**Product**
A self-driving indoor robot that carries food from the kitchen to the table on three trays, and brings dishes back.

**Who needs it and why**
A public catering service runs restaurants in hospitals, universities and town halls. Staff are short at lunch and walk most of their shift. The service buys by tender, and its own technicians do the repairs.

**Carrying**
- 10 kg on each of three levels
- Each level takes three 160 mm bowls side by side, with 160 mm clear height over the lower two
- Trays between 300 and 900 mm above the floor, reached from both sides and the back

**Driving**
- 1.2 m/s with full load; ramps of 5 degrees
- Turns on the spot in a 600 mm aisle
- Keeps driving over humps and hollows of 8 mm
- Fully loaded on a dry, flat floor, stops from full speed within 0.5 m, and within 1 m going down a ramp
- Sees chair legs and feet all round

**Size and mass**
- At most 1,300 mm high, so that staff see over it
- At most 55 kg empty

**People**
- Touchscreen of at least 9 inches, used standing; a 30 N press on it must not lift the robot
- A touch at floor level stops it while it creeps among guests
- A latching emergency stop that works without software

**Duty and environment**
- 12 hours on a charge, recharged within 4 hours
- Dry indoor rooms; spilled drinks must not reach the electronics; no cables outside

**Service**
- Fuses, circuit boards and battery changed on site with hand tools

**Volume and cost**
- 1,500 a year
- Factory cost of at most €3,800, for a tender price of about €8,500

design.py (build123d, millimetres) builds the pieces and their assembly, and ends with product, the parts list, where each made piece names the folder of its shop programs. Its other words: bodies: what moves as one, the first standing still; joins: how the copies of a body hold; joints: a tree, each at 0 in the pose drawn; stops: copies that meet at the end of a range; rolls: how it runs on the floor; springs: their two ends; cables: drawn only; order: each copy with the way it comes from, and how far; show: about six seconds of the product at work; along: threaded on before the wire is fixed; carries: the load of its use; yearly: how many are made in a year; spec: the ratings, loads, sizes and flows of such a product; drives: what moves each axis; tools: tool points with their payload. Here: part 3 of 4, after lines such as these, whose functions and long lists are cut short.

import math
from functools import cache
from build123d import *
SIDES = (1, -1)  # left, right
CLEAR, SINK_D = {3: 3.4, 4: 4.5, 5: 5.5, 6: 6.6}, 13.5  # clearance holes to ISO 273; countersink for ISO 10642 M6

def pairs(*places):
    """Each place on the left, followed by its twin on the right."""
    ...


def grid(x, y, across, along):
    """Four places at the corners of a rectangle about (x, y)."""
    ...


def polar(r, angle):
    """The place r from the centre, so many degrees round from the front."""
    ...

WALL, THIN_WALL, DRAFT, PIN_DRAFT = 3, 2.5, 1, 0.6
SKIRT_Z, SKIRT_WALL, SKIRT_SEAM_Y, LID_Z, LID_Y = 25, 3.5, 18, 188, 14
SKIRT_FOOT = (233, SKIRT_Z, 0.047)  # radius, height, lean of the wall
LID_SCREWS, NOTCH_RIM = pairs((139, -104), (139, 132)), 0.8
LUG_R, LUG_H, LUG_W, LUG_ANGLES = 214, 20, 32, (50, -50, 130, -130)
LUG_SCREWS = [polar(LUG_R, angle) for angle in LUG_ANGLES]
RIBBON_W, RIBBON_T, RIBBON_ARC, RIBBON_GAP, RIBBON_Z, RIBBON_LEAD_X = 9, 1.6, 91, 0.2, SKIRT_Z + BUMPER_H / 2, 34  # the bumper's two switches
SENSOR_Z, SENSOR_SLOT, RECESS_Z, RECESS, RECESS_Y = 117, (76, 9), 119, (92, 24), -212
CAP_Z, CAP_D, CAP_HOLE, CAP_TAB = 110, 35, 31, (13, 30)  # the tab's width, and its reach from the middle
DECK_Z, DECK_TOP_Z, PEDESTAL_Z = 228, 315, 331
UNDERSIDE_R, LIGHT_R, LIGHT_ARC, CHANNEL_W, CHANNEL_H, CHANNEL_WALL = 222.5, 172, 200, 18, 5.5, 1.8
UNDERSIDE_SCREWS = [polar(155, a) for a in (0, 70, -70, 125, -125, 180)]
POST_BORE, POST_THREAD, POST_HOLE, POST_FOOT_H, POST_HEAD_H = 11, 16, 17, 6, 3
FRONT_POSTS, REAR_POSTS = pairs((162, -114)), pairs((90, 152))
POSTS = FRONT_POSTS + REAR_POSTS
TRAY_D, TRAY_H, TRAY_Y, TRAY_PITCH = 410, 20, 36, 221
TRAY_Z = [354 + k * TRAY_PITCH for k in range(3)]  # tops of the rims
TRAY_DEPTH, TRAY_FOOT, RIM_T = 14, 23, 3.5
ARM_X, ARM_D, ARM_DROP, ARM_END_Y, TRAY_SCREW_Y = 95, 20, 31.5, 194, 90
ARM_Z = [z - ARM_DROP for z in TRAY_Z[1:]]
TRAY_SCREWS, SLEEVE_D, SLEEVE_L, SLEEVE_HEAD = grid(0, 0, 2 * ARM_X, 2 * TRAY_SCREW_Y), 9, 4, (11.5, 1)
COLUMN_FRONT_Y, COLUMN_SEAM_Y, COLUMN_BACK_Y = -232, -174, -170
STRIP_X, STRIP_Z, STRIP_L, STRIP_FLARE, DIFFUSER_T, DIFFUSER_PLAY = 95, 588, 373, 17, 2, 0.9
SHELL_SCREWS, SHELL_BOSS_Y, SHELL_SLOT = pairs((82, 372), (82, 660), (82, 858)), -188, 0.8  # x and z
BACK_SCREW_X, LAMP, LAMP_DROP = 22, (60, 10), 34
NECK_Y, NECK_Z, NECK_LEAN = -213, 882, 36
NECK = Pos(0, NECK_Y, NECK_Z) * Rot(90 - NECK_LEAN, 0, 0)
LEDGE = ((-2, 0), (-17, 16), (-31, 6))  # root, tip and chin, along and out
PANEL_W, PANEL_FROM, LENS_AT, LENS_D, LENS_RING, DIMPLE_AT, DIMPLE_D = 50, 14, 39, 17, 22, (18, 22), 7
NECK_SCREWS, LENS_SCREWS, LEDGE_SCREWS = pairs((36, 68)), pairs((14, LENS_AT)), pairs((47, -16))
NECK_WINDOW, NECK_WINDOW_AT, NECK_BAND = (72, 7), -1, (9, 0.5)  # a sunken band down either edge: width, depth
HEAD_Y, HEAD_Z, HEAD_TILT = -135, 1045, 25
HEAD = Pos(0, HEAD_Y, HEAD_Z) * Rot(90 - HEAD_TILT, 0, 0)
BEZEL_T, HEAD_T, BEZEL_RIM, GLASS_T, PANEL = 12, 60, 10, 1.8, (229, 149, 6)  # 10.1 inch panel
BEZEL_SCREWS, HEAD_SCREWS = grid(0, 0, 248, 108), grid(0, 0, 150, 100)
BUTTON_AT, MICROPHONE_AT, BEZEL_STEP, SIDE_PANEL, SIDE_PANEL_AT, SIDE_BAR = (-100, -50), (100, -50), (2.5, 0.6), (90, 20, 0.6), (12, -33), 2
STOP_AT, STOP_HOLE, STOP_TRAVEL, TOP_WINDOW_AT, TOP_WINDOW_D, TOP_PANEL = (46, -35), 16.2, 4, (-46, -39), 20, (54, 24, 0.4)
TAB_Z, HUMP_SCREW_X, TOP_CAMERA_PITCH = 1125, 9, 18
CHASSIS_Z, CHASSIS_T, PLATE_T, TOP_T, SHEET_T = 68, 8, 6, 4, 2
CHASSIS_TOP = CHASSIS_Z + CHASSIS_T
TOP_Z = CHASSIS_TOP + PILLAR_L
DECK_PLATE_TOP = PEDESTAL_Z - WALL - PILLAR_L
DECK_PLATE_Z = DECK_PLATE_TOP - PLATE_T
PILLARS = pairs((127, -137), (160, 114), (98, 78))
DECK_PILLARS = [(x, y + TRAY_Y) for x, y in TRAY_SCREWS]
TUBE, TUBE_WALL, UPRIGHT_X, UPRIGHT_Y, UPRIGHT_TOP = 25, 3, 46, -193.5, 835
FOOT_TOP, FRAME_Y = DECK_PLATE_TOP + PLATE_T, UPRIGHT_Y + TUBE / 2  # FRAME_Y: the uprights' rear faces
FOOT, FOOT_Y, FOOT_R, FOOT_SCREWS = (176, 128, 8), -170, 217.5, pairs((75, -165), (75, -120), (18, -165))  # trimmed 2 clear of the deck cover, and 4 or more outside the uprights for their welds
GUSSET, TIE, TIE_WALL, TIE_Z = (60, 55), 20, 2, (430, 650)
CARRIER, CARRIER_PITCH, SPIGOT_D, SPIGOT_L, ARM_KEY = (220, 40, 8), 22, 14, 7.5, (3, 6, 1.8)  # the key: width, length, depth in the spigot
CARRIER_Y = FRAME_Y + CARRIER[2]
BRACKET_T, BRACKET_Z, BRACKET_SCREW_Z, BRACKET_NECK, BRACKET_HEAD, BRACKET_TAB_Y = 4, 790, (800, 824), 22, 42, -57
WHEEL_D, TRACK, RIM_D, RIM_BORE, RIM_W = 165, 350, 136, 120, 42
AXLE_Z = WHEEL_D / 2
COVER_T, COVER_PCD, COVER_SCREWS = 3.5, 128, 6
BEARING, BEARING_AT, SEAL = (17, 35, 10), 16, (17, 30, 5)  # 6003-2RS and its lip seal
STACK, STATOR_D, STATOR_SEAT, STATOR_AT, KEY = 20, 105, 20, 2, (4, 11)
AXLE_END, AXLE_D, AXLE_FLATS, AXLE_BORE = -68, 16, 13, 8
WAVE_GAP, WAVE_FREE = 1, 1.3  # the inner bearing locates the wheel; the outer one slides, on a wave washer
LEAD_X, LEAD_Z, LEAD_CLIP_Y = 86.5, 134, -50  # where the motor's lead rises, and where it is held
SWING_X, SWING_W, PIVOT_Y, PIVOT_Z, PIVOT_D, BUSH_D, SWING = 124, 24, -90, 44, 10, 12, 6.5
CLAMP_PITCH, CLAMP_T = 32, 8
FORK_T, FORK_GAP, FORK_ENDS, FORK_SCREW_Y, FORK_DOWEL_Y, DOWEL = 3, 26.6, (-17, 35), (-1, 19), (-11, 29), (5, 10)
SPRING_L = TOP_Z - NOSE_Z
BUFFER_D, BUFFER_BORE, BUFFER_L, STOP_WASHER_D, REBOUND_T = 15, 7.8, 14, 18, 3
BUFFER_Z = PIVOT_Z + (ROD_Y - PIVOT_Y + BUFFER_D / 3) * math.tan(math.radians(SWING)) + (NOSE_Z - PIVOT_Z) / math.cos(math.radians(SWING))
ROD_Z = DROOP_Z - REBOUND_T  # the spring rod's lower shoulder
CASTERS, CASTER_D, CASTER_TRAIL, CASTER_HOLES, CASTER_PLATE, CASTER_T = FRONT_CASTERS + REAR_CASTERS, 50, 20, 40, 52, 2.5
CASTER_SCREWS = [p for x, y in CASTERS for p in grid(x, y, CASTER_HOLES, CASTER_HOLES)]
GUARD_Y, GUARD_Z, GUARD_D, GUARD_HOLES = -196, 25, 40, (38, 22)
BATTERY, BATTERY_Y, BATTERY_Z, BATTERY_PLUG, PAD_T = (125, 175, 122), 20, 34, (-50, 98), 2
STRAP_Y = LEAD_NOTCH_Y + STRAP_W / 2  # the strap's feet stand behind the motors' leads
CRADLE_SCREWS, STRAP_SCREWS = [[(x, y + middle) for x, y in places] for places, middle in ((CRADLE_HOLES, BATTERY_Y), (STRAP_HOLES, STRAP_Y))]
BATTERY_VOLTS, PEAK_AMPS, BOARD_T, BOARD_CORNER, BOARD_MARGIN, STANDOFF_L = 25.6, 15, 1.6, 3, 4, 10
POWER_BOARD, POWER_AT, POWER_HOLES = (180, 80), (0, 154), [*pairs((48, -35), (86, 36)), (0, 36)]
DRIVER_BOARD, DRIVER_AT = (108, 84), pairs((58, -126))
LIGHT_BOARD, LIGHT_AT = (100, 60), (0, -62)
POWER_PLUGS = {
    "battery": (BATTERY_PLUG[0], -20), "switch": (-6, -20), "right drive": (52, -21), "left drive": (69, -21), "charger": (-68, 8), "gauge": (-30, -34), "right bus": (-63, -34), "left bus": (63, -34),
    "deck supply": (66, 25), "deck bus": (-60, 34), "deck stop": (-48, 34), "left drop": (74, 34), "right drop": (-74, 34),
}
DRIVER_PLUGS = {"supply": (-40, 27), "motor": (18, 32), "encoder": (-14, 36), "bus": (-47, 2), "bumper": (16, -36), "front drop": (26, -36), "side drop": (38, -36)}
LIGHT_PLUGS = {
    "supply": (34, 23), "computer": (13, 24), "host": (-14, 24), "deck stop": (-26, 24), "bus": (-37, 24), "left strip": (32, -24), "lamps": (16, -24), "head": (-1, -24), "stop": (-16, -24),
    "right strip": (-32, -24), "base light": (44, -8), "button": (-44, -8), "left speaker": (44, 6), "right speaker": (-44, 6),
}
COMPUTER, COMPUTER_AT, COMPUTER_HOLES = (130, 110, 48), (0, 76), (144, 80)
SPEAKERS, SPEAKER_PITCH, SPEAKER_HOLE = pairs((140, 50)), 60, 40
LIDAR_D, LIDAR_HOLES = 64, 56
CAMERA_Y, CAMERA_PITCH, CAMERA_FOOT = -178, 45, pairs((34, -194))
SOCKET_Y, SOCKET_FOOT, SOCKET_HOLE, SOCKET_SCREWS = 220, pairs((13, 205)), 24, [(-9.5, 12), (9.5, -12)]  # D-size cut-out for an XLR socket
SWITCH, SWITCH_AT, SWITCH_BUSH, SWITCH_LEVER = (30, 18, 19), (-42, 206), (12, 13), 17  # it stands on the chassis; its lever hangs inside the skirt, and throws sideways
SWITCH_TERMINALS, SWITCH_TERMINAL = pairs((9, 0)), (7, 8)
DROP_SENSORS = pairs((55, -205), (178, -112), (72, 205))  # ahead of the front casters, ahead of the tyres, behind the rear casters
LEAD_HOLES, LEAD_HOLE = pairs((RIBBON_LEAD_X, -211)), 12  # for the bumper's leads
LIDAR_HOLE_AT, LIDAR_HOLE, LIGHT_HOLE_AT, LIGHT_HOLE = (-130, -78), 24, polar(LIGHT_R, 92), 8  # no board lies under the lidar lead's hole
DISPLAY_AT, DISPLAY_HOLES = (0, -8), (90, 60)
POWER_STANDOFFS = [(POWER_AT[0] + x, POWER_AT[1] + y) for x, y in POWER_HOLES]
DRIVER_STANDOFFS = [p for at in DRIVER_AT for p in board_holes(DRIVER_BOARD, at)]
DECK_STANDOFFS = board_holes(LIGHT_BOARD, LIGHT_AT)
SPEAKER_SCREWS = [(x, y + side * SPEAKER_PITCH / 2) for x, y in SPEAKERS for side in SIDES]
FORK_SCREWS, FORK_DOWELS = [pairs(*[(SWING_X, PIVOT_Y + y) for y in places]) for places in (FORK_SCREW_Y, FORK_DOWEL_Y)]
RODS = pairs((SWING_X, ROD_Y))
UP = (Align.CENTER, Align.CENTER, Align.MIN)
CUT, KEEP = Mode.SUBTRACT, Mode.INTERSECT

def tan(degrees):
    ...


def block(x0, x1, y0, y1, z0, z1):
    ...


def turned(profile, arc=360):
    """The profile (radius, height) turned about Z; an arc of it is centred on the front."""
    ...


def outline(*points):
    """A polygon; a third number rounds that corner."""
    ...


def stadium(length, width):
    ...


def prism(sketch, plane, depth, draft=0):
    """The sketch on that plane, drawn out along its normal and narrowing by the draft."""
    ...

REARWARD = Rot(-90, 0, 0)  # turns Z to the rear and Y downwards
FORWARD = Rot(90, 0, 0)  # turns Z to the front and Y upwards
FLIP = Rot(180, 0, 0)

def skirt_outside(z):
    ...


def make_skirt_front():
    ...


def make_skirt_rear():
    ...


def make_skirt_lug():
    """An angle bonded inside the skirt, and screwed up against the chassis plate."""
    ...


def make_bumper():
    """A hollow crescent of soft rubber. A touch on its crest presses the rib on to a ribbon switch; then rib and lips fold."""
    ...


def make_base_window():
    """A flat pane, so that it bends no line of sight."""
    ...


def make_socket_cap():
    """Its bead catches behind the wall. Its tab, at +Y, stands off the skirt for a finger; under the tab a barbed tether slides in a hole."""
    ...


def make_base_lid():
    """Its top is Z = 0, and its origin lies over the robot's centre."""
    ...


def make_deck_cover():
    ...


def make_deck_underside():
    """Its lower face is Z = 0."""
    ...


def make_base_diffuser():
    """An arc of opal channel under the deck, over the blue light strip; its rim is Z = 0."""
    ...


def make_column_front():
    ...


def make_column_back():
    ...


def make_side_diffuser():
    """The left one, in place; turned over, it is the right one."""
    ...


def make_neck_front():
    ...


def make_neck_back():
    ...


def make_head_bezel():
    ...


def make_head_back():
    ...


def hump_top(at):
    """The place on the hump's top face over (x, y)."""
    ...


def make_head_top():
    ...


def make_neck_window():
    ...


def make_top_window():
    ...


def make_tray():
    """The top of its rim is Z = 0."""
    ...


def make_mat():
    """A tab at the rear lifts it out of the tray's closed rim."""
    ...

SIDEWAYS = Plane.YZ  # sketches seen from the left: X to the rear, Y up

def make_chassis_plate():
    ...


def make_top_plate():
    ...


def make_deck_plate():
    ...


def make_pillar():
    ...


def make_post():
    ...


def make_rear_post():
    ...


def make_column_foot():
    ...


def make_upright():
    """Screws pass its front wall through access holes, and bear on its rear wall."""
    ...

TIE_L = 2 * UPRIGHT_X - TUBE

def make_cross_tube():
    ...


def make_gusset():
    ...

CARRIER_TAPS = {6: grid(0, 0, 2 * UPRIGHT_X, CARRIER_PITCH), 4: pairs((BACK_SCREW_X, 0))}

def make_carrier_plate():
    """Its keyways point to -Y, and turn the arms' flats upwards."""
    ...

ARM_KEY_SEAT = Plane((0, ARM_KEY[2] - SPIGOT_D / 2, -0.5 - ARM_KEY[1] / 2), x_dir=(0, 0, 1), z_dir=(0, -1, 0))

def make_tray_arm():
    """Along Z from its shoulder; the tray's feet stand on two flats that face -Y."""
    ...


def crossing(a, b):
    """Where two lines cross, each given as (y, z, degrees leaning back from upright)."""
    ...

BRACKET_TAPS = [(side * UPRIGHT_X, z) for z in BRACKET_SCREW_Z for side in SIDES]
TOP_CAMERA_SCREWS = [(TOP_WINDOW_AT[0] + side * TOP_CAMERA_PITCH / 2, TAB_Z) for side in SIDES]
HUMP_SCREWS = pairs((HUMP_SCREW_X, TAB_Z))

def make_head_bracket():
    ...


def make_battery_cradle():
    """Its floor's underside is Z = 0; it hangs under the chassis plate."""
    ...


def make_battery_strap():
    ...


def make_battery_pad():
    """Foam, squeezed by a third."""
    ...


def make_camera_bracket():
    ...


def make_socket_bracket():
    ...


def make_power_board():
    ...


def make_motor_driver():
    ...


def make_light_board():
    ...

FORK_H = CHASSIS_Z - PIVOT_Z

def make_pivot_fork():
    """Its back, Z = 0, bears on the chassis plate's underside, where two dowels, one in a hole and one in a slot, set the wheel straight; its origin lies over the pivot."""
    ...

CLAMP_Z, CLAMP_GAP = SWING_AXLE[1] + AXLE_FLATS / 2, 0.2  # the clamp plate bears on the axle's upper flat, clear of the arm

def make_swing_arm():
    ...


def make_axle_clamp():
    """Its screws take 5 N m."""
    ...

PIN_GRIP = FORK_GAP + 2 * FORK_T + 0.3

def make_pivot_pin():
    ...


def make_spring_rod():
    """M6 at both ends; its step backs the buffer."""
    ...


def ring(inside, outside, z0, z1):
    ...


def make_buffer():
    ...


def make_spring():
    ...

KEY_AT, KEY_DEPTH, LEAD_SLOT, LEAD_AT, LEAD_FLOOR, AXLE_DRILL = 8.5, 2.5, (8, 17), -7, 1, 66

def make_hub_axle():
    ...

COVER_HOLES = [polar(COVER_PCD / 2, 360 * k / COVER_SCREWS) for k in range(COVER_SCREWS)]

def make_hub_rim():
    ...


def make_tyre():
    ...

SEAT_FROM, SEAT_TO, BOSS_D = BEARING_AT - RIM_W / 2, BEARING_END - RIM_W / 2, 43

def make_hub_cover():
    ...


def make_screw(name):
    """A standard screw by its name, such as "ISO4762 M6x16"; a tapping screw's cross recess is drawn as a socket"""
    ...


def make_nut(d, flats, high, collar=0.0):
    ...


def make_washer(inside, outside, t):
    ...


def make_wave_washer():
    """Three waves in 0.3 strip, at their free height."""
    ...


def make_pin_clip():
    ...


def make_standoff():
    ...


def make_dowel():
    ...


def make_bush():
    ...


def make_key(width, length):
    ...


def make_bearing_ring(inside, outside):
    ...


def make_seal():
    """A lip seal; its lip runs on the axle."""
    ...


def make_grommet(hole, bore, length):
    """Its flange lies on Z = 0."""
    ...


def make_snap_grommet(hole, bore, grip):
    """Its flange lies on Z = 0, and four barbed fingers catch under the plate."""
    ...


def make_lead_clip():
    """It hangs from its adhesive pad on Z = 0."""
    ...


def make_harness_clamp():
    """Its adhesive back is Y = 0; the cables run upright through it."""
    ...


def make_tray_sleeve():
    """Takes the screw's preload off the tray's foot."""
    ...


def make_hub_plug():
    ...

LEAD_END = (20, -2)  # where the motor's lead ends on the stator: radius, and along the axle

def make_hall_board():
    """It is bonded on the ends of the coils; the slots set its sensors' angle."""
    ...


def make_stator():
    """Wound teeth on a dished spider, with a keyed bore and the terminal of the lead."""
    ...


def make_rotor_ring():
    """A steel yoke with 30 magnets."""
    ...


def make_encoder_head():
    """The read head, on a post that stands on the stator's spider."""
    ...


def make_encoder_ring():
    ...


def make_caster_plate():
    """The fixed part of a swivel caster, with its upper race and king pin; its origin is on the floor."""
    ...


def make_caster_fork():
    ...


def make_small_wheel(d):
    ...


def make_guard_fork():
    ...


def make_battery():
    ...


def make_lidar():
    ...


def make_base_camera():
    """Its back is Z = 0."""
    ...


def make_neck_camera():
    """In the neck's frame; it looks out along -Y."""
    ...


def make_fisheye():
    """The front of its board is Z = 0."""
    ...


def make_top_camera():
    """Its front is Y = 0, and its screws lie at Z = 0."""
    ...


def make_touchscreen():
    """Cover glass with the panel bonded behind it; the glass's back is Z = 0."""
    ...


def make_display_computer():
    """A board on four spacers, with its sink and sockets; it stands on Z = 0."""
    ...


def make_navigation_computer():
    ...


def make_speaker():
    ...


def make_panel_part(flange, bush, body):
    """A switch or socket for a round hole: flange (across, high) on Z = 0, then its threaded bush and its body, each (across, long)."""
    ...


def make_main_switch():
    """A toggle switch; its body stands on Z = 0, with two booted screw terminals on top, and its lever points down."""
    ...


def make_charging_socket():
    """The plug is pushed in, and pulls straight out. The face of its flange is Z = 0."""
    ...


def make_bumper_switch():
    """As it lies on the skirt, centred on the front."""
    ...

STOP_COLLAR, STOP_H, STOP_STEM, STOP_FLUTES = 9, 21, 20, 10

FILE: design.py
def make_stop_switch():
    bore = STOP_STEM / 2 + 0.05
    with BuildPart() as switch:
        add(turned([(0, -7), (5.05, -7), (5.05, 1), (bore, 1), (bore, STOP_COLLAR), (15, STOP_COLLAR), (19, 1), (19, 0), (8, 0), (8, -9), (7, -9), (7, -20), (0, -20)]))
        with Locations((0, 0, 2.5)):
            with PolarLocations(17.5, STOP_FLUTES):
                Cylinder(3, STOP_COLLAR, align=UP, mode=CUT)  # flutes of the collar
    return switch.part


def make_stop_button():
    rim, r, foot = STOP_COLLAR + STOP_TRAVEL, STOP_STEM / 2, STOP_TRAVEL + 1.5
    with BuildPart() as button:
        add(turned([(0, -2.5), (5, -2.5), (5, foot), (r, foot), (r, rim), (13, rim), (15.5, rim + 3.5, 1.5), (14, STOP_H - 1.5, 3), (0, STOP_H)]))
    return button.part


def make_power_button():
    """A plunger in a ring."""
    with BuildPart() as button:
        add(make_panel_part((24, 2), (19, 10), (15, 10)))
        add(ring(15, 17, 1, 3), mode=CUT)
    return button.part


def make_food_light():
    """Two sprung barbs catch behind the back shell; the back of its rim is Z = 0."""
    half = LAMP[1] / 2 - 0.15
    with BuildPart() as lamp:
        extrude(stadium(LAMP[0] + 4, LAMP[1] + 4), amount=1.5)
        extrude(stadium(LAMP[0] - 0.3, 2 * half), amount=-9)
        for turn in (Rot(), Rot(0, 0, 180)):
            add(turn * prism(outline((half - 0.5, -3.35), (half + 0.65, -3.35), (half + 0.65, -3.8), (half - 0.5, -7.5)), SIDEWAYS.offset(-5), 10))
            add([turn * block(-20, 20, half - 2, half - 1, -10, 0), turn * block(-20, 20, half - 2, half + 1, -0.8, 0)], mode=CUT)
    return lamp.part


def make_arm_bumper():
    with BuildPart() as bumper:
        add(turned([(2.7, 0), (12, 0), (11, 8, 3), (5.2, 8), (5.2, 3), (2.7, 3)]))
    return bumper.part


def make_base_light():
    with BuildPart() as light:
        add(turned([(LIGHT_R - 4, 0), (LIGHT_R + 4, 0), (LIGHT_R + 4, -2), (LIGHT_R - 4, -2)], LIGHT_ARC - 6))
    return light.part


def make_flat_part(length, width, t):
    with BuildPart() as part:
        Box(length, width, t, align=UP)
    return part.part


# ---------------------------------------------------------------- places

HUBS = [Plane((side * TRACK / 2, 0, AXLE_Z), x_dir=(0, side, 0), z_dir=(side, 0, 0)).location for side in SIDES]
COVERS = [hub * face * Pos(0, 0, RIM_W / 2) for hub in HUBS for face in (Rot(), FLIP)]  # outer, inner, outer, inner
SEATS = [cover * Pos(0, 0, SEAT_FROM) for cover in COVERS]
PIVOTS = [Pos(side * SWING_X, PIVOT_Y, PIVOT_Z) for side in SIDES]
PINS = [pivot * Rot(0, side * 90, 0) * Pos(0, 0, -FORK_GAP / 2 - FORK_T) for side, pivot in zip(SIDES, PIVOTS)]
TRAYS = [Pos(0, TRAY_Y, z) for z in TRAY_Z]
ARMS = [Pos(side * ARM_X, 0, z) for z in ARM_Z for side in SIDES]
STOP, BUTTON = hump_top(STOP_AT), HEAD * Pos(*BUTTON_AT, -HEAD_T) * FLIP
SOCKET, SWITCH_SEAT = Pos(0, SOCKET_Y - SHEET_T, CAP_Z) * REARWARD, Pos(*SWITCH_AT, CHASSIS_TOP)
BOARD_Z, LIGHT_Z = CHASSIS_TOP + STANDOFF_L, DECK_PLATE_TOP + STANDOFF_L  # undersides of the boards
PLATE_TOP = TOP_Z + TOP_T
LAMP_Y, STRIP_LED_L, ANTENNAS = COLUMN_BACK_Y + 0.75, 380, pairs((125, 50))


def above(places, z):
    """Parts that stand at these places, and screws that go down there."""
    return [Pos(*at, z) for at in places]


def below(places, z):
    return [Pos(*at, z) * FLIP for at in places]


def facing(places, y, way):
    """Places (x, z) on an upright face, turned FORWARD or REARWARD."""
    return [Pos(x, y, z) * way for x, z in places]


# Every screw, plain nut and drop sensor that threads into metal goes in with medium-strength thread locker.
SCREWS = {  # name: standard and places
    "Caster screw": ("ISO7380 M5x8", below(CASTER_SCREWS, CHASSIS_Z - CASTER_T)),
    "Guard screw": ("ISO7380 M4x8", below(grid(0, GUARD_Y, *GUARD_HOLES), CHASSIS_Z - SHEET_T)),
    "Fork screw": ("ISO7380 M6x10", below(FORK_SCREWS, CHASSIS_Z - FORK_T)),
    "Hub screw": ("ISO4762 M3x10", [cover * Pos(*at, COVER_T) for cover in COVERS for at in COVER_HOLES]),
    "Clamp screw": ("ISO4762 M6x20", above([(side * SWING_X, way * CLAMP_PITCH / 2) for side in SIDES for way in SIDES], PIVOT_Z + CLAMP_Z + CLAMP_T)),
    "Chassis screw": ("ISO4762 M6x20", below(PILLARS, CHASSIS_Z)),
    "Top plate screw": ("ISO4762 M6x16", above(PILLARS, PLATE_TOP)),
    "Deck screw": ("ISO10642 M6x16", below(DECK_PILLARS, DECK_PLATE_Z)),
    "Cradle screw": ("ISO7380 M5x8", below(CRADLE_SCREWS, CHASSIS_Z - SHEET_T)),
    "Strap screw": ("ISO7380 M5x8", above(STRAP_SCREWS, CHASSIS_TOP + SHEET_T)),
    "Bracket screw": ("ISO7380 M4x8", above(CAMERA_FOOT + SOCKET_FOOT, CHASSIS_TOP + SHEET_T)),
    "Socket screw": ("ISO7380 M3x6", [SOCKET * p for p in above(SOCKET_SCREWS, SHEET_T)]),
    "Base camera screw": ("ISO7380 M3x6", facing(pairs((CAMERA_PITCH / 2, SENSOR_Z)), CAMERA_Y + SHEET_T, REARWARD)),
    "Board screw": ("ISO7380 M3x6", above(POWER_STANDOFFS + DRIVER_STANDOFFS, BOARD_Z + BOARD_T) + above(DECK_STANDOFFS, LIGHT_Z + BOARD_T)),
    "Lidar screw": ("ISO7380 M4x10", below(grid(0, 0, LIDAR_HOLES, LIDAR_HOLES), TOP_Z)),
    "Skirt screw": ("ISO7380 M4x8", below(LUG_SCREWS, CHASSIS_Z - WALL)),
    "Lid screw": ("ISO7380 M3x20", above(LID_SCREWS, LID_Z - 1)),
    "Underside screw": ("ISO7380 M4x10", below(UNDERSIDE_SCREWS[:3], DECK_Z - 2) + below(UNDERSIDE_SCREWS[3:], DECK_Z)),
    "Computer screw": ("ISO7380 M4x8", above(grid(*COMPUTER_AT, *COMPUTER_HOLES), DECK_PLATE_TOP + 2)),
    "Speaker screw": ("ISO7380 M3x6", above(SPEAKER_SCREWS, DECK_PLATE_TOP + 2)),
    "Foot screw": ("ISO4762 M6x12", above(FOOT_SCREWS, FOOT_TOP)),
    "Carrier screw": ("ISO4762 M6x10", facing([(x, z + dz) for z in ARM_Z for x, dz in CARRIER_TAPS[6]], FRAME_Y - TUBE_WALL, FORWARD)),
    "Arm screw": ("ISO4762 M8x25", [arm * Pos(0, FRAME_Y - 4, 0) * FORWARD for arm in ARMS]),
    "Bumper screw": ("ISO7380 M5x12", [arm * Pos(0, ARM_END_Y + 3, 0) * REARWARD for arm in ARMS]),
    "Tray screw": ("ISO7380 M6x16", [tray * Pos(*at, SLEEVE_L + SLEEVE_HEAD[1] - TRAY_FOOT) for tray in TRAYS for at in TRAY_SCREWS]),
    "Back screw": ("ISO7380 M4x10", facing([p for z in ARM_Z for p in pairs((BACK_SCREW_X, z))], COLUMN_BACK_Y - 0.5, REARWARD)),
    "Shell screw": ("TAPPING 4.2x13", facing(SHELL_SCREWS, SHELL_BOSS_Y + 3, REARWARD)),
    "Head bracket screw": ("ISO4762 M4x8", facing(BRACKET_TAPS, FRAME_Y - TUBE_WALL, FORWARD)),
    "Neck screw": ("TAPPING 3.5x16", [NECK * p for p in below(NECK_SCREWS, -BRACKET_NECK - BRACKET_T - 3)]),
    "Fisheye screw": ("TAPPING 2.2x6.5", [NECK * p for p in below(LENS_SCREWS, -11.6)]),
    "Neck camera screw": ("TAPPING 2.9x9.5", [NECK * p for p in below(LEDGE_SCREWS, -6)]),
    "Display screw": ("ISO7380 M3x10", [HEAD * p for p in below(grid(*DISPLAY_AT, *DISPLAY_HOLES), -BRACKET_HEAD - BRACKET_T)]),
    "Top camera screw": ("ISO7380 M3x8", facing(TOP_CAMERA_SCREWS, BRACKET_TAB_Y, FORWARD)),
    "Head screw": ("TAPPING 3.5x13", [HEAD * p for p in above(HEAD_SCREWS, -BRACKET_HEAD)]),
    "Hump screw": ("TAPPING 4.2x16", facing(HUMP_SCREWS, BRACKET_TAB_Y, FORWARD)),
    "Bezel screw": ("TAPPING 3.5x13", [HEAD * p for p in below(BEZEL_SCREWS, -25)]),
}


def at(places, piece):
    return [place * piece for place in places]


def screws(name):
    standard, places = SCREWS[name]
    return at(places, make_screw(standard))


if __name__ == "__main__":
    assembly = Compound(children=[
        Pos(0, 0, CHASSIS_Z) * make_chassis_plate(),  # Chassis plate-1
        *at(above(PILLARS, CHASSIS_TOP) + above(DECK_PILLARS, DECK_PLATE_TOP), make_pillar()),  # Pillar
        Pos(0, 0, TOP_Z) * make_top_plate(),  # Top plate-1
        *at(above(FRONT_POSTS, PLATE_TOP), make_post()),  # Post
        *at(above(REAR_POSTS, PLATE_TOP), make_rear_post()),  # Rear post
        *at(below(POSTS, TOP_Z) + above(POSTS, DECK_PLATE_TOP), make_nut(POST_THREAD, 24, 8)),  # Post nut
        Pos(0, 0, DECK_PLATE_Z) * make_deck_plate(),  # Deck plate-1
        *at(above(CASTERS, 0), make_caster_plate()),  # Caster plate
        *at(above(CASTERS, 0), make_caster_fork()),  # Caster fork
        *at([Pos(x, y + CASTER_TRAIL, CASTER_D / 2) * Rot(0, 90, 0) for x, y in CASTERS], make_small_wheel(CASTER_D)),  # Caster wheel
        Pos(0, GUARD_Y, 0) * make_guard_fork(),  # Guard fork-1
        Pos(0, GUARD_Y, GUARD_Z) * Rot(0, 90, 0) * make_small_wheel(GUARD_D),  # Guard roller-1
        *at(above(FORK_DOWELS, CHASSIS_TOP - DOWEL[1]), make_dowel()),  # Dowel
        *at([pivot * Pos(0, 0, FORK_H) * Rot(0, 180, 0) for pivot in PIVOTS], make_pivot_fork()),  # Pivot fork
        *at(PIVOTS, make_swing_arm()),  # Swing arm
        *at([pivot * Rot(0, way * 90, 0) * Pos(0, 0, SWING_W / 2) for pivot in PIVOTS for way in SIDES], make_bush()),  # Bush
        *at(PINS, make_pivot_pin()),  # Pivot pin
        *at([pin * Pos(0, 0, PIN_GRIP + 0.025) * Rot(0, 0, 90 - side * 90) for side, pin in zip(SIDES, PINS)], make_pin_clip()),  # Pin clip
        *at(above(pairs((SWING_X, 0)), PIVOT_Z + CLAMP_Z), make_axle_clamp()),  # Axle clamp
        *at(above(RODS, ROD_Z), make_spring_rod()),  # Spring rod
        *at(above(RODS, BUFFER_Z), make_buffer()),  # Buffer
        *at(above(RODS, TOP_Z - SPRING_L), make_spring()),  # Spring
        *at(above(RODS, ROD_Z), make_washer(BUFFER_BORE, STOP_WASHER_D, REBOUND_T)),  # Rebound washer
        *at(below(RODS, ROD_Z), make_washer(6.4, STOP_WASHER_D, 1.6)),  # Stop washer
        *at(above(RODS, PLATE_TOP) + below(RODS, ROD_Z - 1.6), make_nut(6, 10, 5.2, 1.8)),  # Rod nut
        *at(HUBS, make_hub_axle()),  # Hub axle
        *at([hub * Pos(0, 0, AXLE_END) * FLIP for hub in HUBS], make_grommet(AXLE_BORE, 6, 10)),  # Lead grommet
        *at([hub * Plane((0, STATOR_SEAT / 2 - KEY_DEPTH, KEY_AT), x_dir=(0, 0, 1), z_dir=(0, 1, 0)).location for hub in HUBS], make_key(*KEY)),  # Key
        *at(HUBS, make_stator()),  # Stator
        *at(HUBS, make_hall_board()),  # Hall board
        *at(HUBS, make_encoder_head()),  # Encoder head
        *at([hub * Pos(0, 0, BEARING_AT - (WAVE_GAP + WAVE_FREE) / 2) for hub in HUBS], make_wave_washer()),  # Wave washer
        *at(HUBS, make_rotor_ring()),  # Rotor ring
        *at(HUBS, make_hub_rim()),  # Hub rim
        *at(HUBS, make_tyre()),  # Tyre
        *at(COVERS, make_hub_cover()),  # Hub cover
        *at(SEATS, make_bearing_ring(BEARING[0], 22.8)),  # Bearing inner ring
        *at(SEATS, make_bearing_ring(23.3, BEARING[1])),  # Bearing outer ring
        *at([cover * Pos(0, 0, SEAT_TO + 0.5) for cover in COVERS[::2]], make_hub_plug()),  # Hub plug
        *at([cover * Pos(0, 0, SEAT_TO + 0.5) for cover in COVERS[1::2]], make_seal()),  # Shaft seal
        *at(COVERS[1::2], make_encoder_ring()),  # Encoder ring
        Pos(0, BATTERY_Y, BATTERY_Z - PAD_T - SHEET_T) * make_battery_cradle(),  # Battery cradle-1
        Pos(0, BATTERY_Y, BATTERY_Z) * make_battery(),  # Battery-1
        Pos(0, STRAP_Y, CHASSIS_TOP) * make_battery_strap(),  # Battery strap-1
        *at(above([(0, BATTERY_Y + way * 25) for way in SIDES], BATTERY_Z - PAD_T) + below([(0, STRAP_Y)], BATTERY_Z + BATTERY[2] + PAD_T), make_battery_pad()),  # Battery pad
        *at(above(POWER_STANDOFFS + DRIVER_STANDOFFS, CHASSIS_TOP) + above(DECK_STANDOFFS, DECK_PLATE_TOP), make_standoff()),  # Standoff
        Pos(*POWER_AT, BOARD_Z) * make_power_board(),  # Power board-1
        *at(above(DRIVER_AT, BOARD_Z), make_motor_driver()),  # Motor driver
        Pos(*LIGHT_AT, LIGHT_Z) * make_light_board(),  # Light board-1
        Pos(0, CAMERA_Y + SHEET_T, CHASSIS_TOP) * make_camera_bracket(),  # Camera bracket-1
        Pos(0, CAMERA_Y, SENSOR_Z) * FORWARD * make_base_camera(),  # Base camera-1
        Pos(0, SOCKET_Y, CHASSIS_TOP) * make_socket_bracket(),  # Socket bracket-1
        SOCKET * make_charging_socket(),  # Charging socket-1
        STOP * Pos(0, 0, -THIN_WALL) * FLIP * make_nut(16, 19, 3),  # Panel nut-1
        SWITCH_SEAT * make_main_switch(),  # Main switch-1
        SWITCH_SEAT * Pos(0, 0, -CHASSIS_T) * FLIP * make_nut(SWITCH_BUSH[0], 15, 3),  # Switch nut-1
        *at(above(LEAD_HOLES, CHASSIS_TOP), make_snap_grommet(LEAD_HOLE, 9, CHASSIS_T)),  # Chassis grommet
        *at(above(DROP_SENSORS, CHASSIS_TOP), make_panel_part((12, 12), (8, 10), (6.5, 5))),  # Drop sensor
        Pos(0, 0, PLATE_TOP) * make_lidar(),  # Lidar-1
        Pos(*LIDAR_HOLE_AT, PLATE_TOP) * make_snap_grommet(LIDAR_HOLE, 22, TOP_T),  # Large grommet-1
        Pos(*LIGHT_HOLE_AT, DECK_PLATE_TOP) * make_snap_grommet(LIGHT_HOLE, 6, PLATE_T),  # Small grommet-1
        *at(above(pairs((LEAD_X, LEAD_CLIP_Y)), TOP_Z), make_lead_clip()),  # Lead clip
        Pos() * make_skirt_front(),  # Skirt front-1
        Pos() * make_skirt_rear(),  # Skirt rear-1
        *at([Rot(0, 0, angle) for angle in LUG_ANGLES], make_skirt_lug()),  # Skirt lug
        Pos() * make_bumper(),  # Bumper-1
        *at([Rot(0, 0, side * (RIBBON_ARC + RIBBON_GAP) / 2) for side in SIDES], make_bumper_switch()),  # Bumper switch
        Pos(0, RECESS_Y + SHEET_T + 0.5, SENSOR_Z) * FORWARD * make_base_window(),  # Base window-1
        Pos(0, skirt_outside(CAP_Z), CAP_Z) * Rot(math.degrees(math.atan(SKIRT_FOOT[2])), 0, 0) * REARWARD * make_socket_cap(),  # Socket cap-1
        Pos(0, 0, LID_Z) * make_base_lid(),  # Base lid-1
        Pos(0, 0, DECK_Z) * make_deck_underside(),  # Deck underside-1
        Pos(0, 0, DECK_Z) * make_base_light(),  # Base light-1
        Pos(0, 0, DECK_Z) * make_base_diffuser(),  # Base diffuser-1
        Pos(*COMPUTER_AT, DECK_PLATE_TOP) * make_navigation_computer(),  # Navigation computer-1
        *at(above(SPEAKERS, DECK_PLATE_TOP), make_speaker()),  # Speaker
        *at(below(ANTENNAS, PEDESTAL_Z - WALL), make_flat_part(15, 60, 1)),  # Antenna
        Pos() * make_deck_cover(),  # Deck cover-1
        *at(above(DECK_PILLARS, PEDESTAL_Z - WALL), make_washer(CLEAR[6], SLEEVE_D, WALL)),  # Deck sleeve
        Pos(0, 0, DECK_PLATE_TOP) * make_column_foot(),  # Column foot-1
        *at(above(pairs((UPRIGHT_X, UPRIGHT_Y)), FOOT_TOP), make_upright()),  # Upright
        *at([Pos(side * UPRIGHT_X - PLATE_T / 2, FRAME_Y, FOOT_TOP) * SIDEWAYS.location for side in SIDES], make_gusset()),  # Gusset
        *at([Pos(-TIE_L / 2, UPRIGHT_Y, z) * Rot(0, 90, 0) for z in TIE_Z], make_cross_tube()),  # Cross tube
        *at([Pos(0, UPRIGHT_Y - TIE / 2, z) for z in TIE_Z], make_harness_clamp()),  # Harness clamp
        *at([Pos(0, FRAME_Y, z) * REARWARD for z in ARM_Z], make_carrier_plate()),  # Carrier plate
        *at([arm * Pos(0, CARRIER_Y, 0) * REARWARD for arm in ARMS], make_tray_arm()),  # Tray arm
        *at([arm * Pos(0, CARRIER_Y, 0) * REARWARD * ARM_KEY_SEAT.location for arm in ARMS], make_key(*ARM_KEY[:2])),  # Arm key
        *at([arm * Pos(0, FRAME_Y, 0) * FORWARD for arm in ARMS], make_washer(8.4, 21, 4)),  # Arm washer
        *at([arm * Pos(0, ARM_END_Y, 0) * REARWARD for arm in ARMS], make_arm_bumper()),  # Arm bumper
        *at(TRAYS, make_tray()),  # Tray
        *at([tray * place for tray in TRAYS for place in above(TRAY_SCREWS, -TRAY_FOOT)], make_tray_sleeve()),  # Tray sleeve
        *at([tray * Pos(0, 0, -TRAY_DEPTH) for tray in TRAYS], make_mat()),  # Mat
        *at([Pos(side * (UPRIGHT_X + TUBE / 2), UPRIGHT_Y, STRIP_Z) * Rot(0, side * 90, 0) for side in SIDES], make_flat_part(STRIP_LED_L, 10, 2)),  # Light strip
        Pos() * make_column_back(),  # Column back-1
        *at([Pos(0, LAMP_Y, z - LAMP_DROP) * REARWARD for z in ARM_Z], make_food_light()),  # Food light
        Pos() * make_column_front(),  # Column front-1
        *at([Pos(), Pos(0, 0, 2 * STRIP_Z) * Rot(0, 180, 0)], make_side_diffuser()),  # Side diffuser
        Pos() * make_head_bracket(),  # Head bracket-1
        NECK * make_neck_front(),  # Neck front-1
        NECK * make_neck_back(),  # Neck back-1
        NECK * Pos(0, LEDGE[2][0] - (LEDGE[2][1] - NECK_WINDOW_AT) * tan(3) + 2.3, NECK_WINDOW_AT) * FORWARD * make_neck_window(),  # Neck window-1
        NECK * make_neck_camera(),  # Neck camera-1
        NECK * Pos(0, LENS_AT, -10) * make_fisheye(),  # Fisheye camera-1
        HEAD * make_head_back(),  # Head back-1
        HEAD * make_head_bezel(),  # Head bezel-1
        HEAD * Pos(0, 0, -GLASS_T - 0.2) * make_touchscreen(),  # Touchscreen-1
        HEAD * Pos(*DISPLAY_AT, -BRACKET_HEAD) * make_display_computer(),  # Display computer-1
        HEAD * Pos(*MICROPHONE_AT, THIN_WALL - HEAD_T) * make_flat_part(12, 12, 3),  # Microphone-1
        BUTTON * make_power_button(),  # Power button-1
        BUTTON * Pos(0, 0, -THIN_WALL) * FLIP * make_nut(19, 22, 3),  # Button nut-1
        Pos() * make_head_top(),  # Head top-1

        Pos(TOP_WINDOW_AT[0], BRACKET_TAB_Y + BRACKET_T, TAB_Z) * make_top_camera(),  # Top camera-1
        hump_top(TOP_WINDOW_AT) * Pos(0, 0, -SHEET_T - TOP_PANEL[2]) * make_top_window(),  # Top window-1
        STOP * make_stop_switch(),  # Stop switch-1
        STOP * make_stop_button(),  # Stop button-1
        *screws("Caster screw"),  # Caster screw
        *screws("Guard screw"),  # Guard screw
        *screws("Fork screw"),  # Fork screw
        *screws("Hub screw"),  # Hub screw
        *screws("Clamp screw"),  # Clamp screw
        *screws("Chassis screw"),  # Chassis screw
        *screws("Top plate screw"),  # Top plate screw
        *screws("Deck screw"),  # Deck screw
        *screws("Cradle screw"),  # Cradle screw
        *screws("Strap screw"),  # Strap screw
        *screws("Bracket screw"),  # Bracket screw
        *screws("Socket screw"),  # Socket screw
        *screws("Base camera screw"),  # Base camera screw
        *screws("Board screw"),  # Board screw
        *screws("Lidar screw"),  # Lidar screw
        *screws("Skirt screw"),  # Skirt screw
        *screws("Lid screw"),  # Lid screw
        *screws("Underside screw"),  # Underside screw
        *screws("Computer screw"),  # Computer screw
        *screws("Speaker screw"),  # Speaker screw
        *screws("Foot screw"),  # Foot screw
        *screws("Carrier screw"),  # Carrier screw
        *screws("Arm screw"),  # Arm screw
        *screws("Bumper screw"),  # Bumper screw
        *screws("Tray screw"),  # Tray screw
        *screws("Back screw"),  # Back screw
        *screws("Shell screw"),  # Shell screw
        *screws("Head bracket screw"),  # Head bracket screw
        *screws("Neck screw"),  # Neck screw
        *screws("Fisheye screw"),  # Fisheye screw
        *screws("Neck camera screw"),  # Neck camera screw
        *screws("Display screw"),  # Display screw
        *screws("Top camera screw"),  # Top camera screw
        *screws("Head screw"),  # Head screw
        *screws("Hump screw"),  # Hump screw
        *screws("Bezel screw"),  # Bezel screw
    ])


# ---------------------------------------------------------------- cables


def spot(place, *point):
    return tuple((place * Pos(*point)).position)


def cable(d, colour, *corners, arm=None, carried=5):
    """A cable through these corners, bent round each at over three diameters; arm: the body that carries its first points, or with carried None all of them."""
    line = [Vector(*p) for p in corners]
    ways = [(b - a).normalized() for a, b in zip(line, line[1:])]
    r, through = 3.2 * d, [(line[0], ways[0])]
    for p, a, b in zip(line[1:], ways, ways[1:]):
        half = math.radians(a.get_angle(b)) / 2
        lead = r * math.tan(half)
        bend = [(p - a * lead, a), (p + (b - a).normalized() * (r / math.cos(half) - r), (a + b).normalized()), (p + b * lead, b)]
        through += bend if half > 0.2 else bend[::2] if half > 0.08 else bend[1:2]
    through.append((line[-1], ways[-1]))
    carried = len(through[:carried]) if arm else 0
    return {"d": d, "finish": colour + " plastic", "through": [[arm if k < carried else "base", [round(v, 2) for v in p], [round(v, 3) for v in way]] for k, (p, way) in enumerate(through)]}


def plug(board_at, board_z, plugs, name, z):
    """A plug on a board, and the corner at height z over it."""
    x, y = board_at[0] + plugs[name][0], board_at[1] + plugs[name][1]
    return [(x, y, board_z + BOARD_T), (x, y, z)]


def power_plug(name, z):
    return plug(POWER_AT, BOARD_Z, POWER_PLUGS, name, z)


def driver_plug(k, name, z):
    return plug(DRIVER_AT[k], BOARD_Z, DRIVER_PLUGS, name, z)[::-1]


def light_plug(name, z):
    return plug(LIGHT_AT, LIGHT_Z, LIGHT_PLUGS, name, z)


def through_post(k, low, high, aside=0.0):
    x, y = POSTS[k]
    return [(x + aside, y, low), (x + aside, y, high)]


TERMINAL_H = 10  # of the motor plug over its board
BATTERY_PORT = (BATTERY_Y + BATTERY[1] / 2 - 22, BATTERY_Z + BATTERY_PLUG[1])
RISER_Y, NECK_WAY, HEAD_WAY = UPRIGHT_Y - TIE / 2 - 3, -14, -30  # where the harness runs in column, neck and head
DISPLAY_PORTS, COMPUTER_FRONT, COMPUTER_SIDE = DISPLAY_AT[1] - 35, COMPUTER_AT[1] - COMPUTER[1] / 2, COMPUTER[0] / 2


def up_the_column(x, z):
    """From the deck at height z, up between the uprights and through the neck into the head."""
    neck, head = spot(NECK, 0, 0, NECK_WAY), spot(HEAD, 0, 0, HEAD_WAY)
    legs = [(RISER_Y, 0, 0), (*neck[1:], NECK_LEAN), (*head[1:], HEAD_TILT)]
    return [(x, RISER_Y, z), *[(x, *crossing(a, b)) for a, b in zip(legs, legs[1:])]]


def wheel_cables(k, side, name):
    hub = HUBS[k]
    past_the_clip = (side * LEAD_X, LEAD_CLIP_Y - 10 if side > 0 else DRIVER_AT[k][1] + DRIVER_PLUGS["motor"][1], LEAD_Z)
    terminal = driver_plug(k, "motor", 112)
    return [
        cable(6, "black", spot(hub, 0, *LEAD_END), spot(hub, 0, 0, LEAD_END[1]), (side * LEAD_X, 0, AXLE_Z), (side * LEAD_X, 0, LEAD_Z), past_the_clip, (*terminal[0][:2], LEAD_Z), (*terminal[0][:2], terminal[1][2] + TERMINAL_H), arm=name + " arm"),
        cable(2.5, "grey", (terminal[1][0] - 5, terminal[1][1], terminal[1][2] + TERMINAL_H), (terminal[0][0] - 5, *terminal[0][1:]), *driver_plug(k, "encoder", 112)),
        {"d": 2, "finish": "grey plastic", "through": [[name + " arm", list(spot(hub, *polar(22.5, a), -6)), list(Vector(spot(hub, *polar(22.5, a - 1), -6)) - Vector(spot(hub, *polar(22.5, a + 1), -6)))] for a in (162, 126, 90, 54, 15.5)]},
        cable(1.5, "grey", spot(hub, 0, 44, -14), spot(hub, 0, 38, -15), spot(hub, 0, 24, -15), spot(hub, 0, 24, -9), arm=name + " arm", carried=None),
    ]


def sensor_cables(k, side, name):
    front, flank, rear = [[(*at, z) for z in (CHASSIS_TOP + 12, high)] for at, high in zip(DROP_SENSORS[k::2], (101, 108, 112))]
    x, y = LEAD_HOLES[k]
    return [
        cable(2.5, "grey", *front, (front[0][0], CAMERA_Y + 4, 101), *driver_plug(k, "front drop", 101)),
        cable(2.5, "grey", *flank, (side * 138, -162, 108), *driver_plug(k, "side drop", 108)),
        cable(2.5, "grey", *rear, *power_plug(name + " drop", 112)[::-1]),
        cable(2, "grey", (x, -math.sqrt(skirt_outside(RIBBON_Z) ** 2 - x * x), RIBBON_Z), (x, y, RIBBON_Z), (x, y, 96), (side * 47, -196, 96), (side * 47, CAMERA_Y + 6, 96), *driver_plug(k, "bumper", 96)),
    ]


def switch_cable(side, terminal):
    """One core, from its pin of the plug to its terminal on the main switch."""
    end = spot(SWITCH_SEAT, *terminal, SWITCH[2] + SWITCH_TERMINAL[1])
    return cable(4.4, "red", *[(x + 3.6 * side, y, z) for x, y, z in power_plug("switch", 135)], (*end[:2], 135), end)


def column_cables(k, side, name):
    upright, (x, y) = side * (UPRIGHT_X + TUBE / 2 + 2), SPEAKERS[k]
    return [
        cable(3, "grey", *light_plug(name + " strip", 268), (side * 14, UPRIGHT_Y - 19, 268), (side * 14, UPRIGHT_Y - 19, 335), (upright + side * 2, UPRIGHT_Y - 19, 335), (upright, UPRIGHT_Y, 365), (upright, UPRIGHT_Y, STRIP_Z - STRIP_LED_L / 2)),
        cable(2.5, "red", *light_plug(name + " speaker", 280), (x, y, 280), (x, y, DECK_PLATE_TOP + 21)),
        cable(1.5, "black", (*ANTENNAS[k], PEDESTAL_Z - WALL - 1), (*ANTENNAS[k], 305), (side * 100, 90, 268), (side * COMPUTER_SIDE, 90, 268)),
    ]


# Supply rails
#   25.6 V, 33 A peak: battery (LiFePO4, 20 Ah, own protection board and gauge on CAN) > 30 A fuse > main switch > power board; XT60 and 4 mm2.
#   25.6 V drive rail, 2 x 15 A peak: through the 30 A relay, then a 15 A fuse, XT30 and 1.5 mm2 to each driver, and Sabre and 1.5 mm2 to its motor.
#     Before the relay closes, the controller charges the drivers through a transistor and a resistor, for 0.3 s at most. Above 32 V a chopper burns the braking energy in a resistor.
#   12 V, 5 A: step-down converter on the power board > 5 A fuse > Micro-Fit and 0.75 mm2 > light board. There each branch has a resettable fuse: navigation computer 2 A, head 1.5 A,
#     each strip, the lamps and the base light 0.5 A. Over the bus cables, fused with 0.5 A each, it keeps the drivers counting while the drives are cut.
#     The power button latches it on, with a soft start, and the power board's controller lets it go; the main switch only isolates the battery for service and shipping.
#   Charging, 29.2 V 8 A: socket > transistor > 10 A fuse > battery. The socket is dead until the plug's third pin turns the transistor on; that pin also drops the relay and the run line.
#   Mean draw 40 W, for 12 hours: computers, screen and sensors 22, dimmed lights 4, boards and converter 6, drives 8.
#   12 V, 5 V and 3.3 V for gate drivers, encoders, drop sensors, controllers and amplifier are made on their own boards. Lidar and cameras take 5 V over USB.
# The stop switch has two loops. One feeds the relay's coil and the precharge, and the controller checks that the drive rail falls. The other is the run line to both drivers:
# without it they brake, and after a second their gates short the windings, whatever the controllers do. There is no holding brake; switched off, the robot is pushed by hand.
# Relay, precharge and run line each need an output of the power board's controller as well, and are off while it is in reset. It drops all three at a stop, a fault or a silent driver,
# and gives them again only when the screen has been answered, or, where the robot faces up a slope and the screen stays locked, the power button pressed. A driver's bridge is off while its own controller is in reset, and comparators cut it at 24 A.
# Each hub motor has its own driver: one lead through the hollow axle holds three phases, Hall sensors and encoder, and is soldered to the stator's terminal.
# On each board, sockets of one kind have one job and one pinout. The plugs that pass the posts' bores are Micro-Fit of two ways, PH of four, ZH, and slim USB-C.
# Each driver reads the bumper switch on its side through its 8k2 end resistor, so that a broken lead stops the robot too, and the front and side drop sensors; the power board reads the rear ones.
# They guard at creeping speed; at full speed lidar and neck camera see walls and steps from over a metre away.
# CAN links battery, power board, drivers, light board and navigation computer; Ethernet links the two computers.
# Lidar, base camera and neck camera go to the navigation computer; fisheye, top camera, screen and microphone to the display computer.
LAMP_Z = [z - LAMP_DROP for z in ARM_Z]
CABLES = [
    cable(7, "red", (BATTERY_PLUG[0], *BATTERY_PORT), *power_plug("battery", BATTERY_PORT[1])[::-1]),
    cable(3, "blue", (BATTERY_PLUG[0] + 12, *BATTERY_PORT), (BATTERY_PLUG[0] + 12, BATTERY_PORT[0] + 20, BATTERY_PORT[1]), *power_plug("gauge", BATTERY_PORT[1])[::-1]),
    *[switch_cable(side, terminal) for side, terminal in zip(SIDES, SWITCH_TERMINALS)],
    cable(5, "red", spot(SOCKET, 0, 0, -21), spot(SOCKET, 0, 0, -38), spot(SOCKET, 0, CAP_Z - 146, -38), *power_plug("charger", 146)[::-1]),
    cable(5.5, "red", *power_plug("left drive", 150), (76, 100, 150), (76, -70, 150), *driver_plug(0, "supply", 150)),
    cable(5.5, "red", *power_plug("right drive", 152), (-76, 122, 152), (-76, -60, 152), *driver_plug(1, "supply", 152)),
    cable(4, "blue", *power_plug("left bus", 119), (72, 98, 119), (72, -76, 119), *driver_plug(0, "bus", 119)),
    cable(4, "blue", *power_plug("right bus", 119), (-72, 98, 119), (-72, -76, 119), *driver_plug(1, "bus", 119)),
    cable(5, "red", *power_plug("deck supply", 130), *through_post(2, 130, 300), (60, 110, 300), *light_plug("supply", 300)[::-1]),
    cable(3, "blue", *power_plug("deck bus", 124), *through_post(3, 124, 300, -2), (-64, 110, 300), *light_plug("bus", 300)[::-1]),
    cable(3.5, "yellow", *power_plug("deck stop", 130), *through_post(3, 130, 296, 2), (-56, 110, 296), *light_plug("deck stop", 296)[::-1]),
    cable(4, "black", (45, CAMERA_Y - 12, SENSOR_Z), (72, CAMERA_Y - 12, SENSOR_Z), (106, POSTS[0][1], 138), *through_post(0, 138, 270), (108, 40, 270), (COMPUTER_SIDE, 40, 270)),
    cable(4, "black", (-20, -35, PLATE_TOP + 5), (-20, -60, PLATE_TOP + 5), (*LIDAR_HOLE_AT, PLATE_TOP + 5), (*LIDAR_HOLE_AT, 141), *through_post(1, 141, 270), (-108, 40, 270), (-COMPUTER_SIDE, 40, 270)),
    cable(4, "red", *light_plug("computer", 268), (LIGHT_PLUGS["computer"][0], COMPUTER_FRONT, 268)),
    cable(4, "blue", *light_plug("host", 268), (LIGHT_PLUGS["host"][0], COMPUTER_FRONT, 268)),
    cable(3, "grey", *light_plug("base light", 262), (110, -80, 262), (*LIGHT_HOLE_AT, 262), (*LIGHT_HOLE_AT, DECK_Z)),
    *[cable(3, "grey", *light_plug("lamps", low), (x, RISER_Y, low), (x, RISER_Y, z), (x, LAMP_Y - 9, z)) for x, low, z in zip((6, -6), (276, 281), LAMP_Z)],
    cable(4, "red", *light_plug("head", 284), *up_the_column(22, 284), spot(HEAD, 22, DISPLAY_PORTS, HEAD_WAY)),
    cable(3.5, "yellow", *light_plug("stop", 292), *up_the_column(28, 292), spot(HEAD, 28, -66, HEAD_WAY), spot(HEAD, 60, -48, HEAD_WAY), spot(HEAD, 60, 40, HEAD_WAY), spot(HEAD, STOP_AT[0], 70, HEAD_WAY), spot(HEAD, STOP_AT[0], 100, HEAD_WAY), spot(STOP, 0, -7, -15)),
    cable(2.5, "grey", *light_plug("button", 292), *up_the_column(-28, 292), spot(HEAD, -28, -66, HEAD_WAY), spot(HEAD, *BUTTON_AT, HEAD_WAY), spot(HEAD, *BUTTON_AT, 20 - HEAD_T)),
    cable(2, "grey", spot(HEAD, *MICROPHONE_AT, -54.5), spot(HEAD, *MICROPHONE_AT, -20), spot(HEAD, 43, DISPLAY_AT[1], -20), spot(HEAD, 43, DISPLAY_AT[1], 6.6 - BRACKET_HEAD)),
    cable(4, "green", (-23, COMPUTER_FRONT, 272), *up_the_column(-23, 272), spot(HEAD, -23, DISPLAY_PORTS, HEAD_WAY)),
    cable(4, "black", (-8, COMPUTER_FRONT, 274), (-8, -150, 300), (-14, RISER_Y, 300), (-14, RISER_Y, 845), spot(NECK, -14, LEDGE[2][0] + 13, -13)),
    cable(3, "black", spot(NECK, 0, LENS_AT + 12, -10.8), spot(NECK, 0, 80, NECK_WAY), up_the_column(0, 0)[-1], spot(HEAD, 0, DISPLAY_PORTS, HEAD_WAY)),
    cable(3, "black", spot(HEAD, TOP_WINDOW_AT[0], 102.6, -52), spot(HEAD, TOP_WINDOW_AT[0], 45, -52), spot(HEAD, -15, 0, -52), spot(HEAD, -15, 0, 5 - BRACKET_HEAD)),
    cable(1, "orange", spot(HEAD, 0, 45, -8), spot(HEAD, 0, 45, -31), spot(HEAD, 0, DISPLAY_AT[1] + 35, -31)),
    *[c for k, name in enumerate(("left", "right")) for harness in (wheel_cables, sensor_cables, column_cables) for c in harness(k, SIDES[k], name)],
]


# ---------------------------------------------------------------- product

TOP, BOTTOM, FRONT, REAR, LEFT, RIGHT = [0, 0, 1], [0, 0, -1], [0, -1, 0], [0, 1, 0], [1, 0, 0], [-1, 0, 0]
HEAD_OUT, NECK_OUT = [[0, -math.cos(math.radians(a)), math.sin(math.radians(a))] for a in (HEAD_TILT, NECK_LEAN)]
HEAD_IN, NECK_IN = [[-v for v in way] for way in (HEAD_OUT, NECK_OUT)]


def named(piece, first, last=None):
    return [f"{piece}-{k}" for k in range(first, (last or first) + 1)]


def put(copies, way=None, travel=40):
    """A step of the order. A name alone stands for all screws of that name."""
    if isinstance(copies, str):
        copies = named(copies, 1, len(SCREWS[copies][1])) if copies in SCREWS else [copies]
    return {"put": copies, "from": way, "travel": travel} if way else {"put": copies}


def group(name, *steps):
    return {"group": name, "steps": list(steps)}


def caster(n):
    return [put([f"Caster plate-{n}", f"Caster fork-{n}", f"Caster wheel-{n}"], BOTTOM, 30), put(named("Caster screw", 4 * n - 3, 4 * n), BOTTOM, 20)]


def drive_unit(n, name, out, inward):
    """Builds one hub motor, clamps it in its swing arm, and hangs that in its fork. The inner bearing is pressed on by its inner ring, before the seal closes it."""
    outer, inner = 2 * n - 1, 2 * n
    bearing = lambda k: [f"Bearing outer ring-{k}", f"Bearing inner ring-{k}"]
    return [
        group(f"{name} outer cover", put(f"Hub cover-{outer}"), put(bearing(outer), inward, 20), put(f"Hub plug-{n}", out, 15)),
        group(f"{name} inner cover", put(f"Hub cover-{inner}"), put(bearing(inner), out, 20), put(f"Encoder ring-{n}", out, 15)),
        group(
            f"{name} stator", put(f"Hub axle-{n}"), put(f"Lead grommet-{n}", inward, 15), put(f"Key-{n}", TOP, 10), put(f"Stator-{n}", out, 50), put(f"Hall board-{n}", inward, 80), put(f"Encoder head-{n}", inward, 80),
            put(f"@{name} inner cover", inward, 70), put(f"Shaft seal-{n}", inward, 50), put(f"Wave washer-{n}", out, 20),
        ),
        group(
            f"{name} hub motor", put(f"Hub rim-{n}"), put(f"Tyre-{n}", out, 50), put(f"Rotor ring-{n}", out, 50),
            put(f"@{name} stator", inward, 70), put(named("Hub screw", 6 * inner - 5, 6 * inner), inward, 20), put(f"@{name} outer cover", out, 20), put(named("Hub screw", 6 * outer - 5, 6 * outer), out, 20),
        ),
        group(
            f"{name} drive", put(f"Swing arm-{n}"), put(f"Bush-{outer}", LEFT, 15), put(f"Bush-{inner}", RIGHT, 15),
            put(f"@{name} hub motor", TOP, 130), put(f"Axle clamp-{n}", TOP, 90), put(named("Clamp screw", outer, inner), TOP, 30),
        ),
        put(f"@{name} drive", BOTTOM, 150), put(f"Pivot pin-{n}", inward, 45), put(f"Pin clip-{n}", BOTTOM, 25),
    ]


def tray_steps(n):
    four = lambda piece: named(piece, 4 * n - 3, 4 * n)
    return [
        group(f"tray {n}", put(f"Tray-{n}"), put(four("Tray sleeve"), TOP, 15)), {"put": [f"@tray {n}"], "path": [[0, 0, 12], [0, 450, 0]]},
        put(four("Tray screw"), TOP, 30), put(f"Mat-{n}", TOP, 30),
    ]


def arm_steps(first):
    pair = lambda piece: named(piece, first, first + 1)
    keyed = [step for n in (first, first + 1) for step in (group(f"tray arm {n}", put(f"Tray arm-{n}"), put(f"Arm key-{n}", TOP, 10)), put(f"@tray arm {n}", REAR, 60))]
    return [*keyed, put(pair("Arm washer"), FRONT, 40), put(pair("Arm screw"), FRONT, 40), put(pair("Arm bumper"), REAR, 20), put(pair("Bumper screw"), REAR, 25)]


# Service: each half of the skirt comes off after four screws, for fuses, base boards and suspension; battery, drives and casters come out below;
# computer and light board are reached through the hatch under the lowest tray.
ORDER = [
    put("Chassis plate-1"),
    *caster(1), *caster(2), *caster(3), *caster(4),
    put(["Guard fork-1", "Guard roller-1"], BOTTOM, 30), put("Guard screw", BOTTOM, 20),
    put(named("Dowel", 1, 4), TOP, 15), put(named("Pivot fork", 1, 2), BOTTOM, 20), put("Fork screw", BOTTOM),
    *drive_unit(1, "left", LEFT, RIGHT), *drive_unit(2, "right", RIGHT, LEFT),
    put(named("Pillar", 1, 6), TOP, 20), put("Chassis screw", BOTTOM, 25),
    put(["Camera bracket-1", "Socket bracket-1"], TOP, 20), put("Bracket screw", TOP, 60),
    put("Base camera-1", FRONT, 30), put("Base camera screw", REAR, 15),
    put("Charging socket-1", FRONT, 25), put("Socket screw", REAR, 15), put(named("Chassis grommet", 1, 2), TOP, 15), put(named("Drop sensor", 1, 6), TOP, 25),
    put("Main switch-1", TOP, 35), put("Switch nut-1", BOTTOM, 30),
    put(named("Standoff", 1, 13), TOP, 15), put(["Power board-1", *named("Motor driver", 1, 2)], TOP, 90), put(named("Board screw", 1, 13), TOP, 15),
    group("strap", put("Battery strap-1"), put("Battery pad-3", BOTTOM, 90)), put("@strap", TOP, 95), put("Strap screw", TOP, 15),
    group("battery", put("Battery cradle-1"), put(named("Battery pad", 1, 2), TOP, 50), put("Battery-1", TOP, 50)), put("@battery", BOTTOM, 140), put("Cradle screw", BOTTOM, 50),
    put(named("Spring", 1, 2), TOP, 110),
    group(
        "top plate", put("Top plate-1"), put(named("Spring rod", 1, 2), BOTTOM, 20), put(named("Rod nut", 1, 2), TOP, 15), put(named("Buffer", 1, 2), BOTTOM, 70),
        put("Large grommet-1", TOP, 10), put(named("Lead clip", 1, 2), BOTTOM, 40), put("Lidar-1", TOP, 20), put("Lidar screw", BOTTOM, 15),
        put(named("Post", 1, 2) + named("Rear post", 1, 2), TOP, 20), put(named("Post nut", 1, 4), BOTTOM, 15),
    ),
    put("@top plate", TOP, 150), put("Top plate screw", TOP, 25), put(named("Rebound washer", 1, 2), BOTTOM, 20), put(named("Stop washer", 1, 2), BOTTOM, 20), put(named("Rod nut", 3, 4), BOTTOM, 20),
    group(
        "skirt front", put("Skirt front-1"), put(named("Skirt lug", 1, 2), BOTTOM, 60), put("Bumper switch-1", [1, -1, 0], 15), put("Bumper switch-2", [-1, -1, 0], 15),
        put("Bumper-1", FRONT, 260), put("Base window-1", FRONT, 25),
    ),
    put("@skirt front", FRONT, 260),
    group("skirt rear", put("Skirt rear-1"), put(named("Skirt lug", 3, 4), BOTTOM, 60)), put("@skirt rear", REAR, 230), put("Skirt screw", BOTTOM, 60),
    put("Socket cap-1", REAR, 30), put("Base lid-1", TOP, 70), put("Lid screw", TOP, 35),
    group(
        "deck", put("Deck plate-1"), put("Small grommet-1", TOP, 10), put(named("Pillar", 7, 10), TOP, 20), put("Deck screw", BOTTOM, 25), put("Deck underside-1", BOTTOM, 20),
        put("Base light-1", BOTTOM, 10), put("Base diffuser-1", BOTTOM, 15), put("Underside screw", BOTTOM, 20),
    ),
    put("@deck", TOP, 30), put(named("Post nut", 5, 8), TOP, 15),
    put("Navigation computer-1", TOP, 95), put("Computer screw", TOP, 60), put(named("Speaker", 1, 2), TOP, 20), put("Speaker screw", TOP, 30),
    put(named("Standoff", 14, 17), TOP, 15), put("Light board-1", TOP, 90), put(named("Board screw", 14, 17), TOP, 15),
    group("column frame", put("Column foot-1"), put("Upright-1", TOP, 20), put("Upright-2", TOP, 20), put(named("Cross tube", 1, 2), FRONT, 40), put(named("Gusset", 1, 2), REAR, 80)),
    put("@column frame", TOP, 100), put("Foot screw", TOP, 25),
    group("deck cover", put("Deck cover-1"), put(named("Antenna", 1, 2), BOTTOM, 110)), put("@deck cover", TOP, 620),
    put(named("Deck sleeve", 1, 4), TOP, 10), put(named("Harness clamp", 1, 2), FRONT, 20),
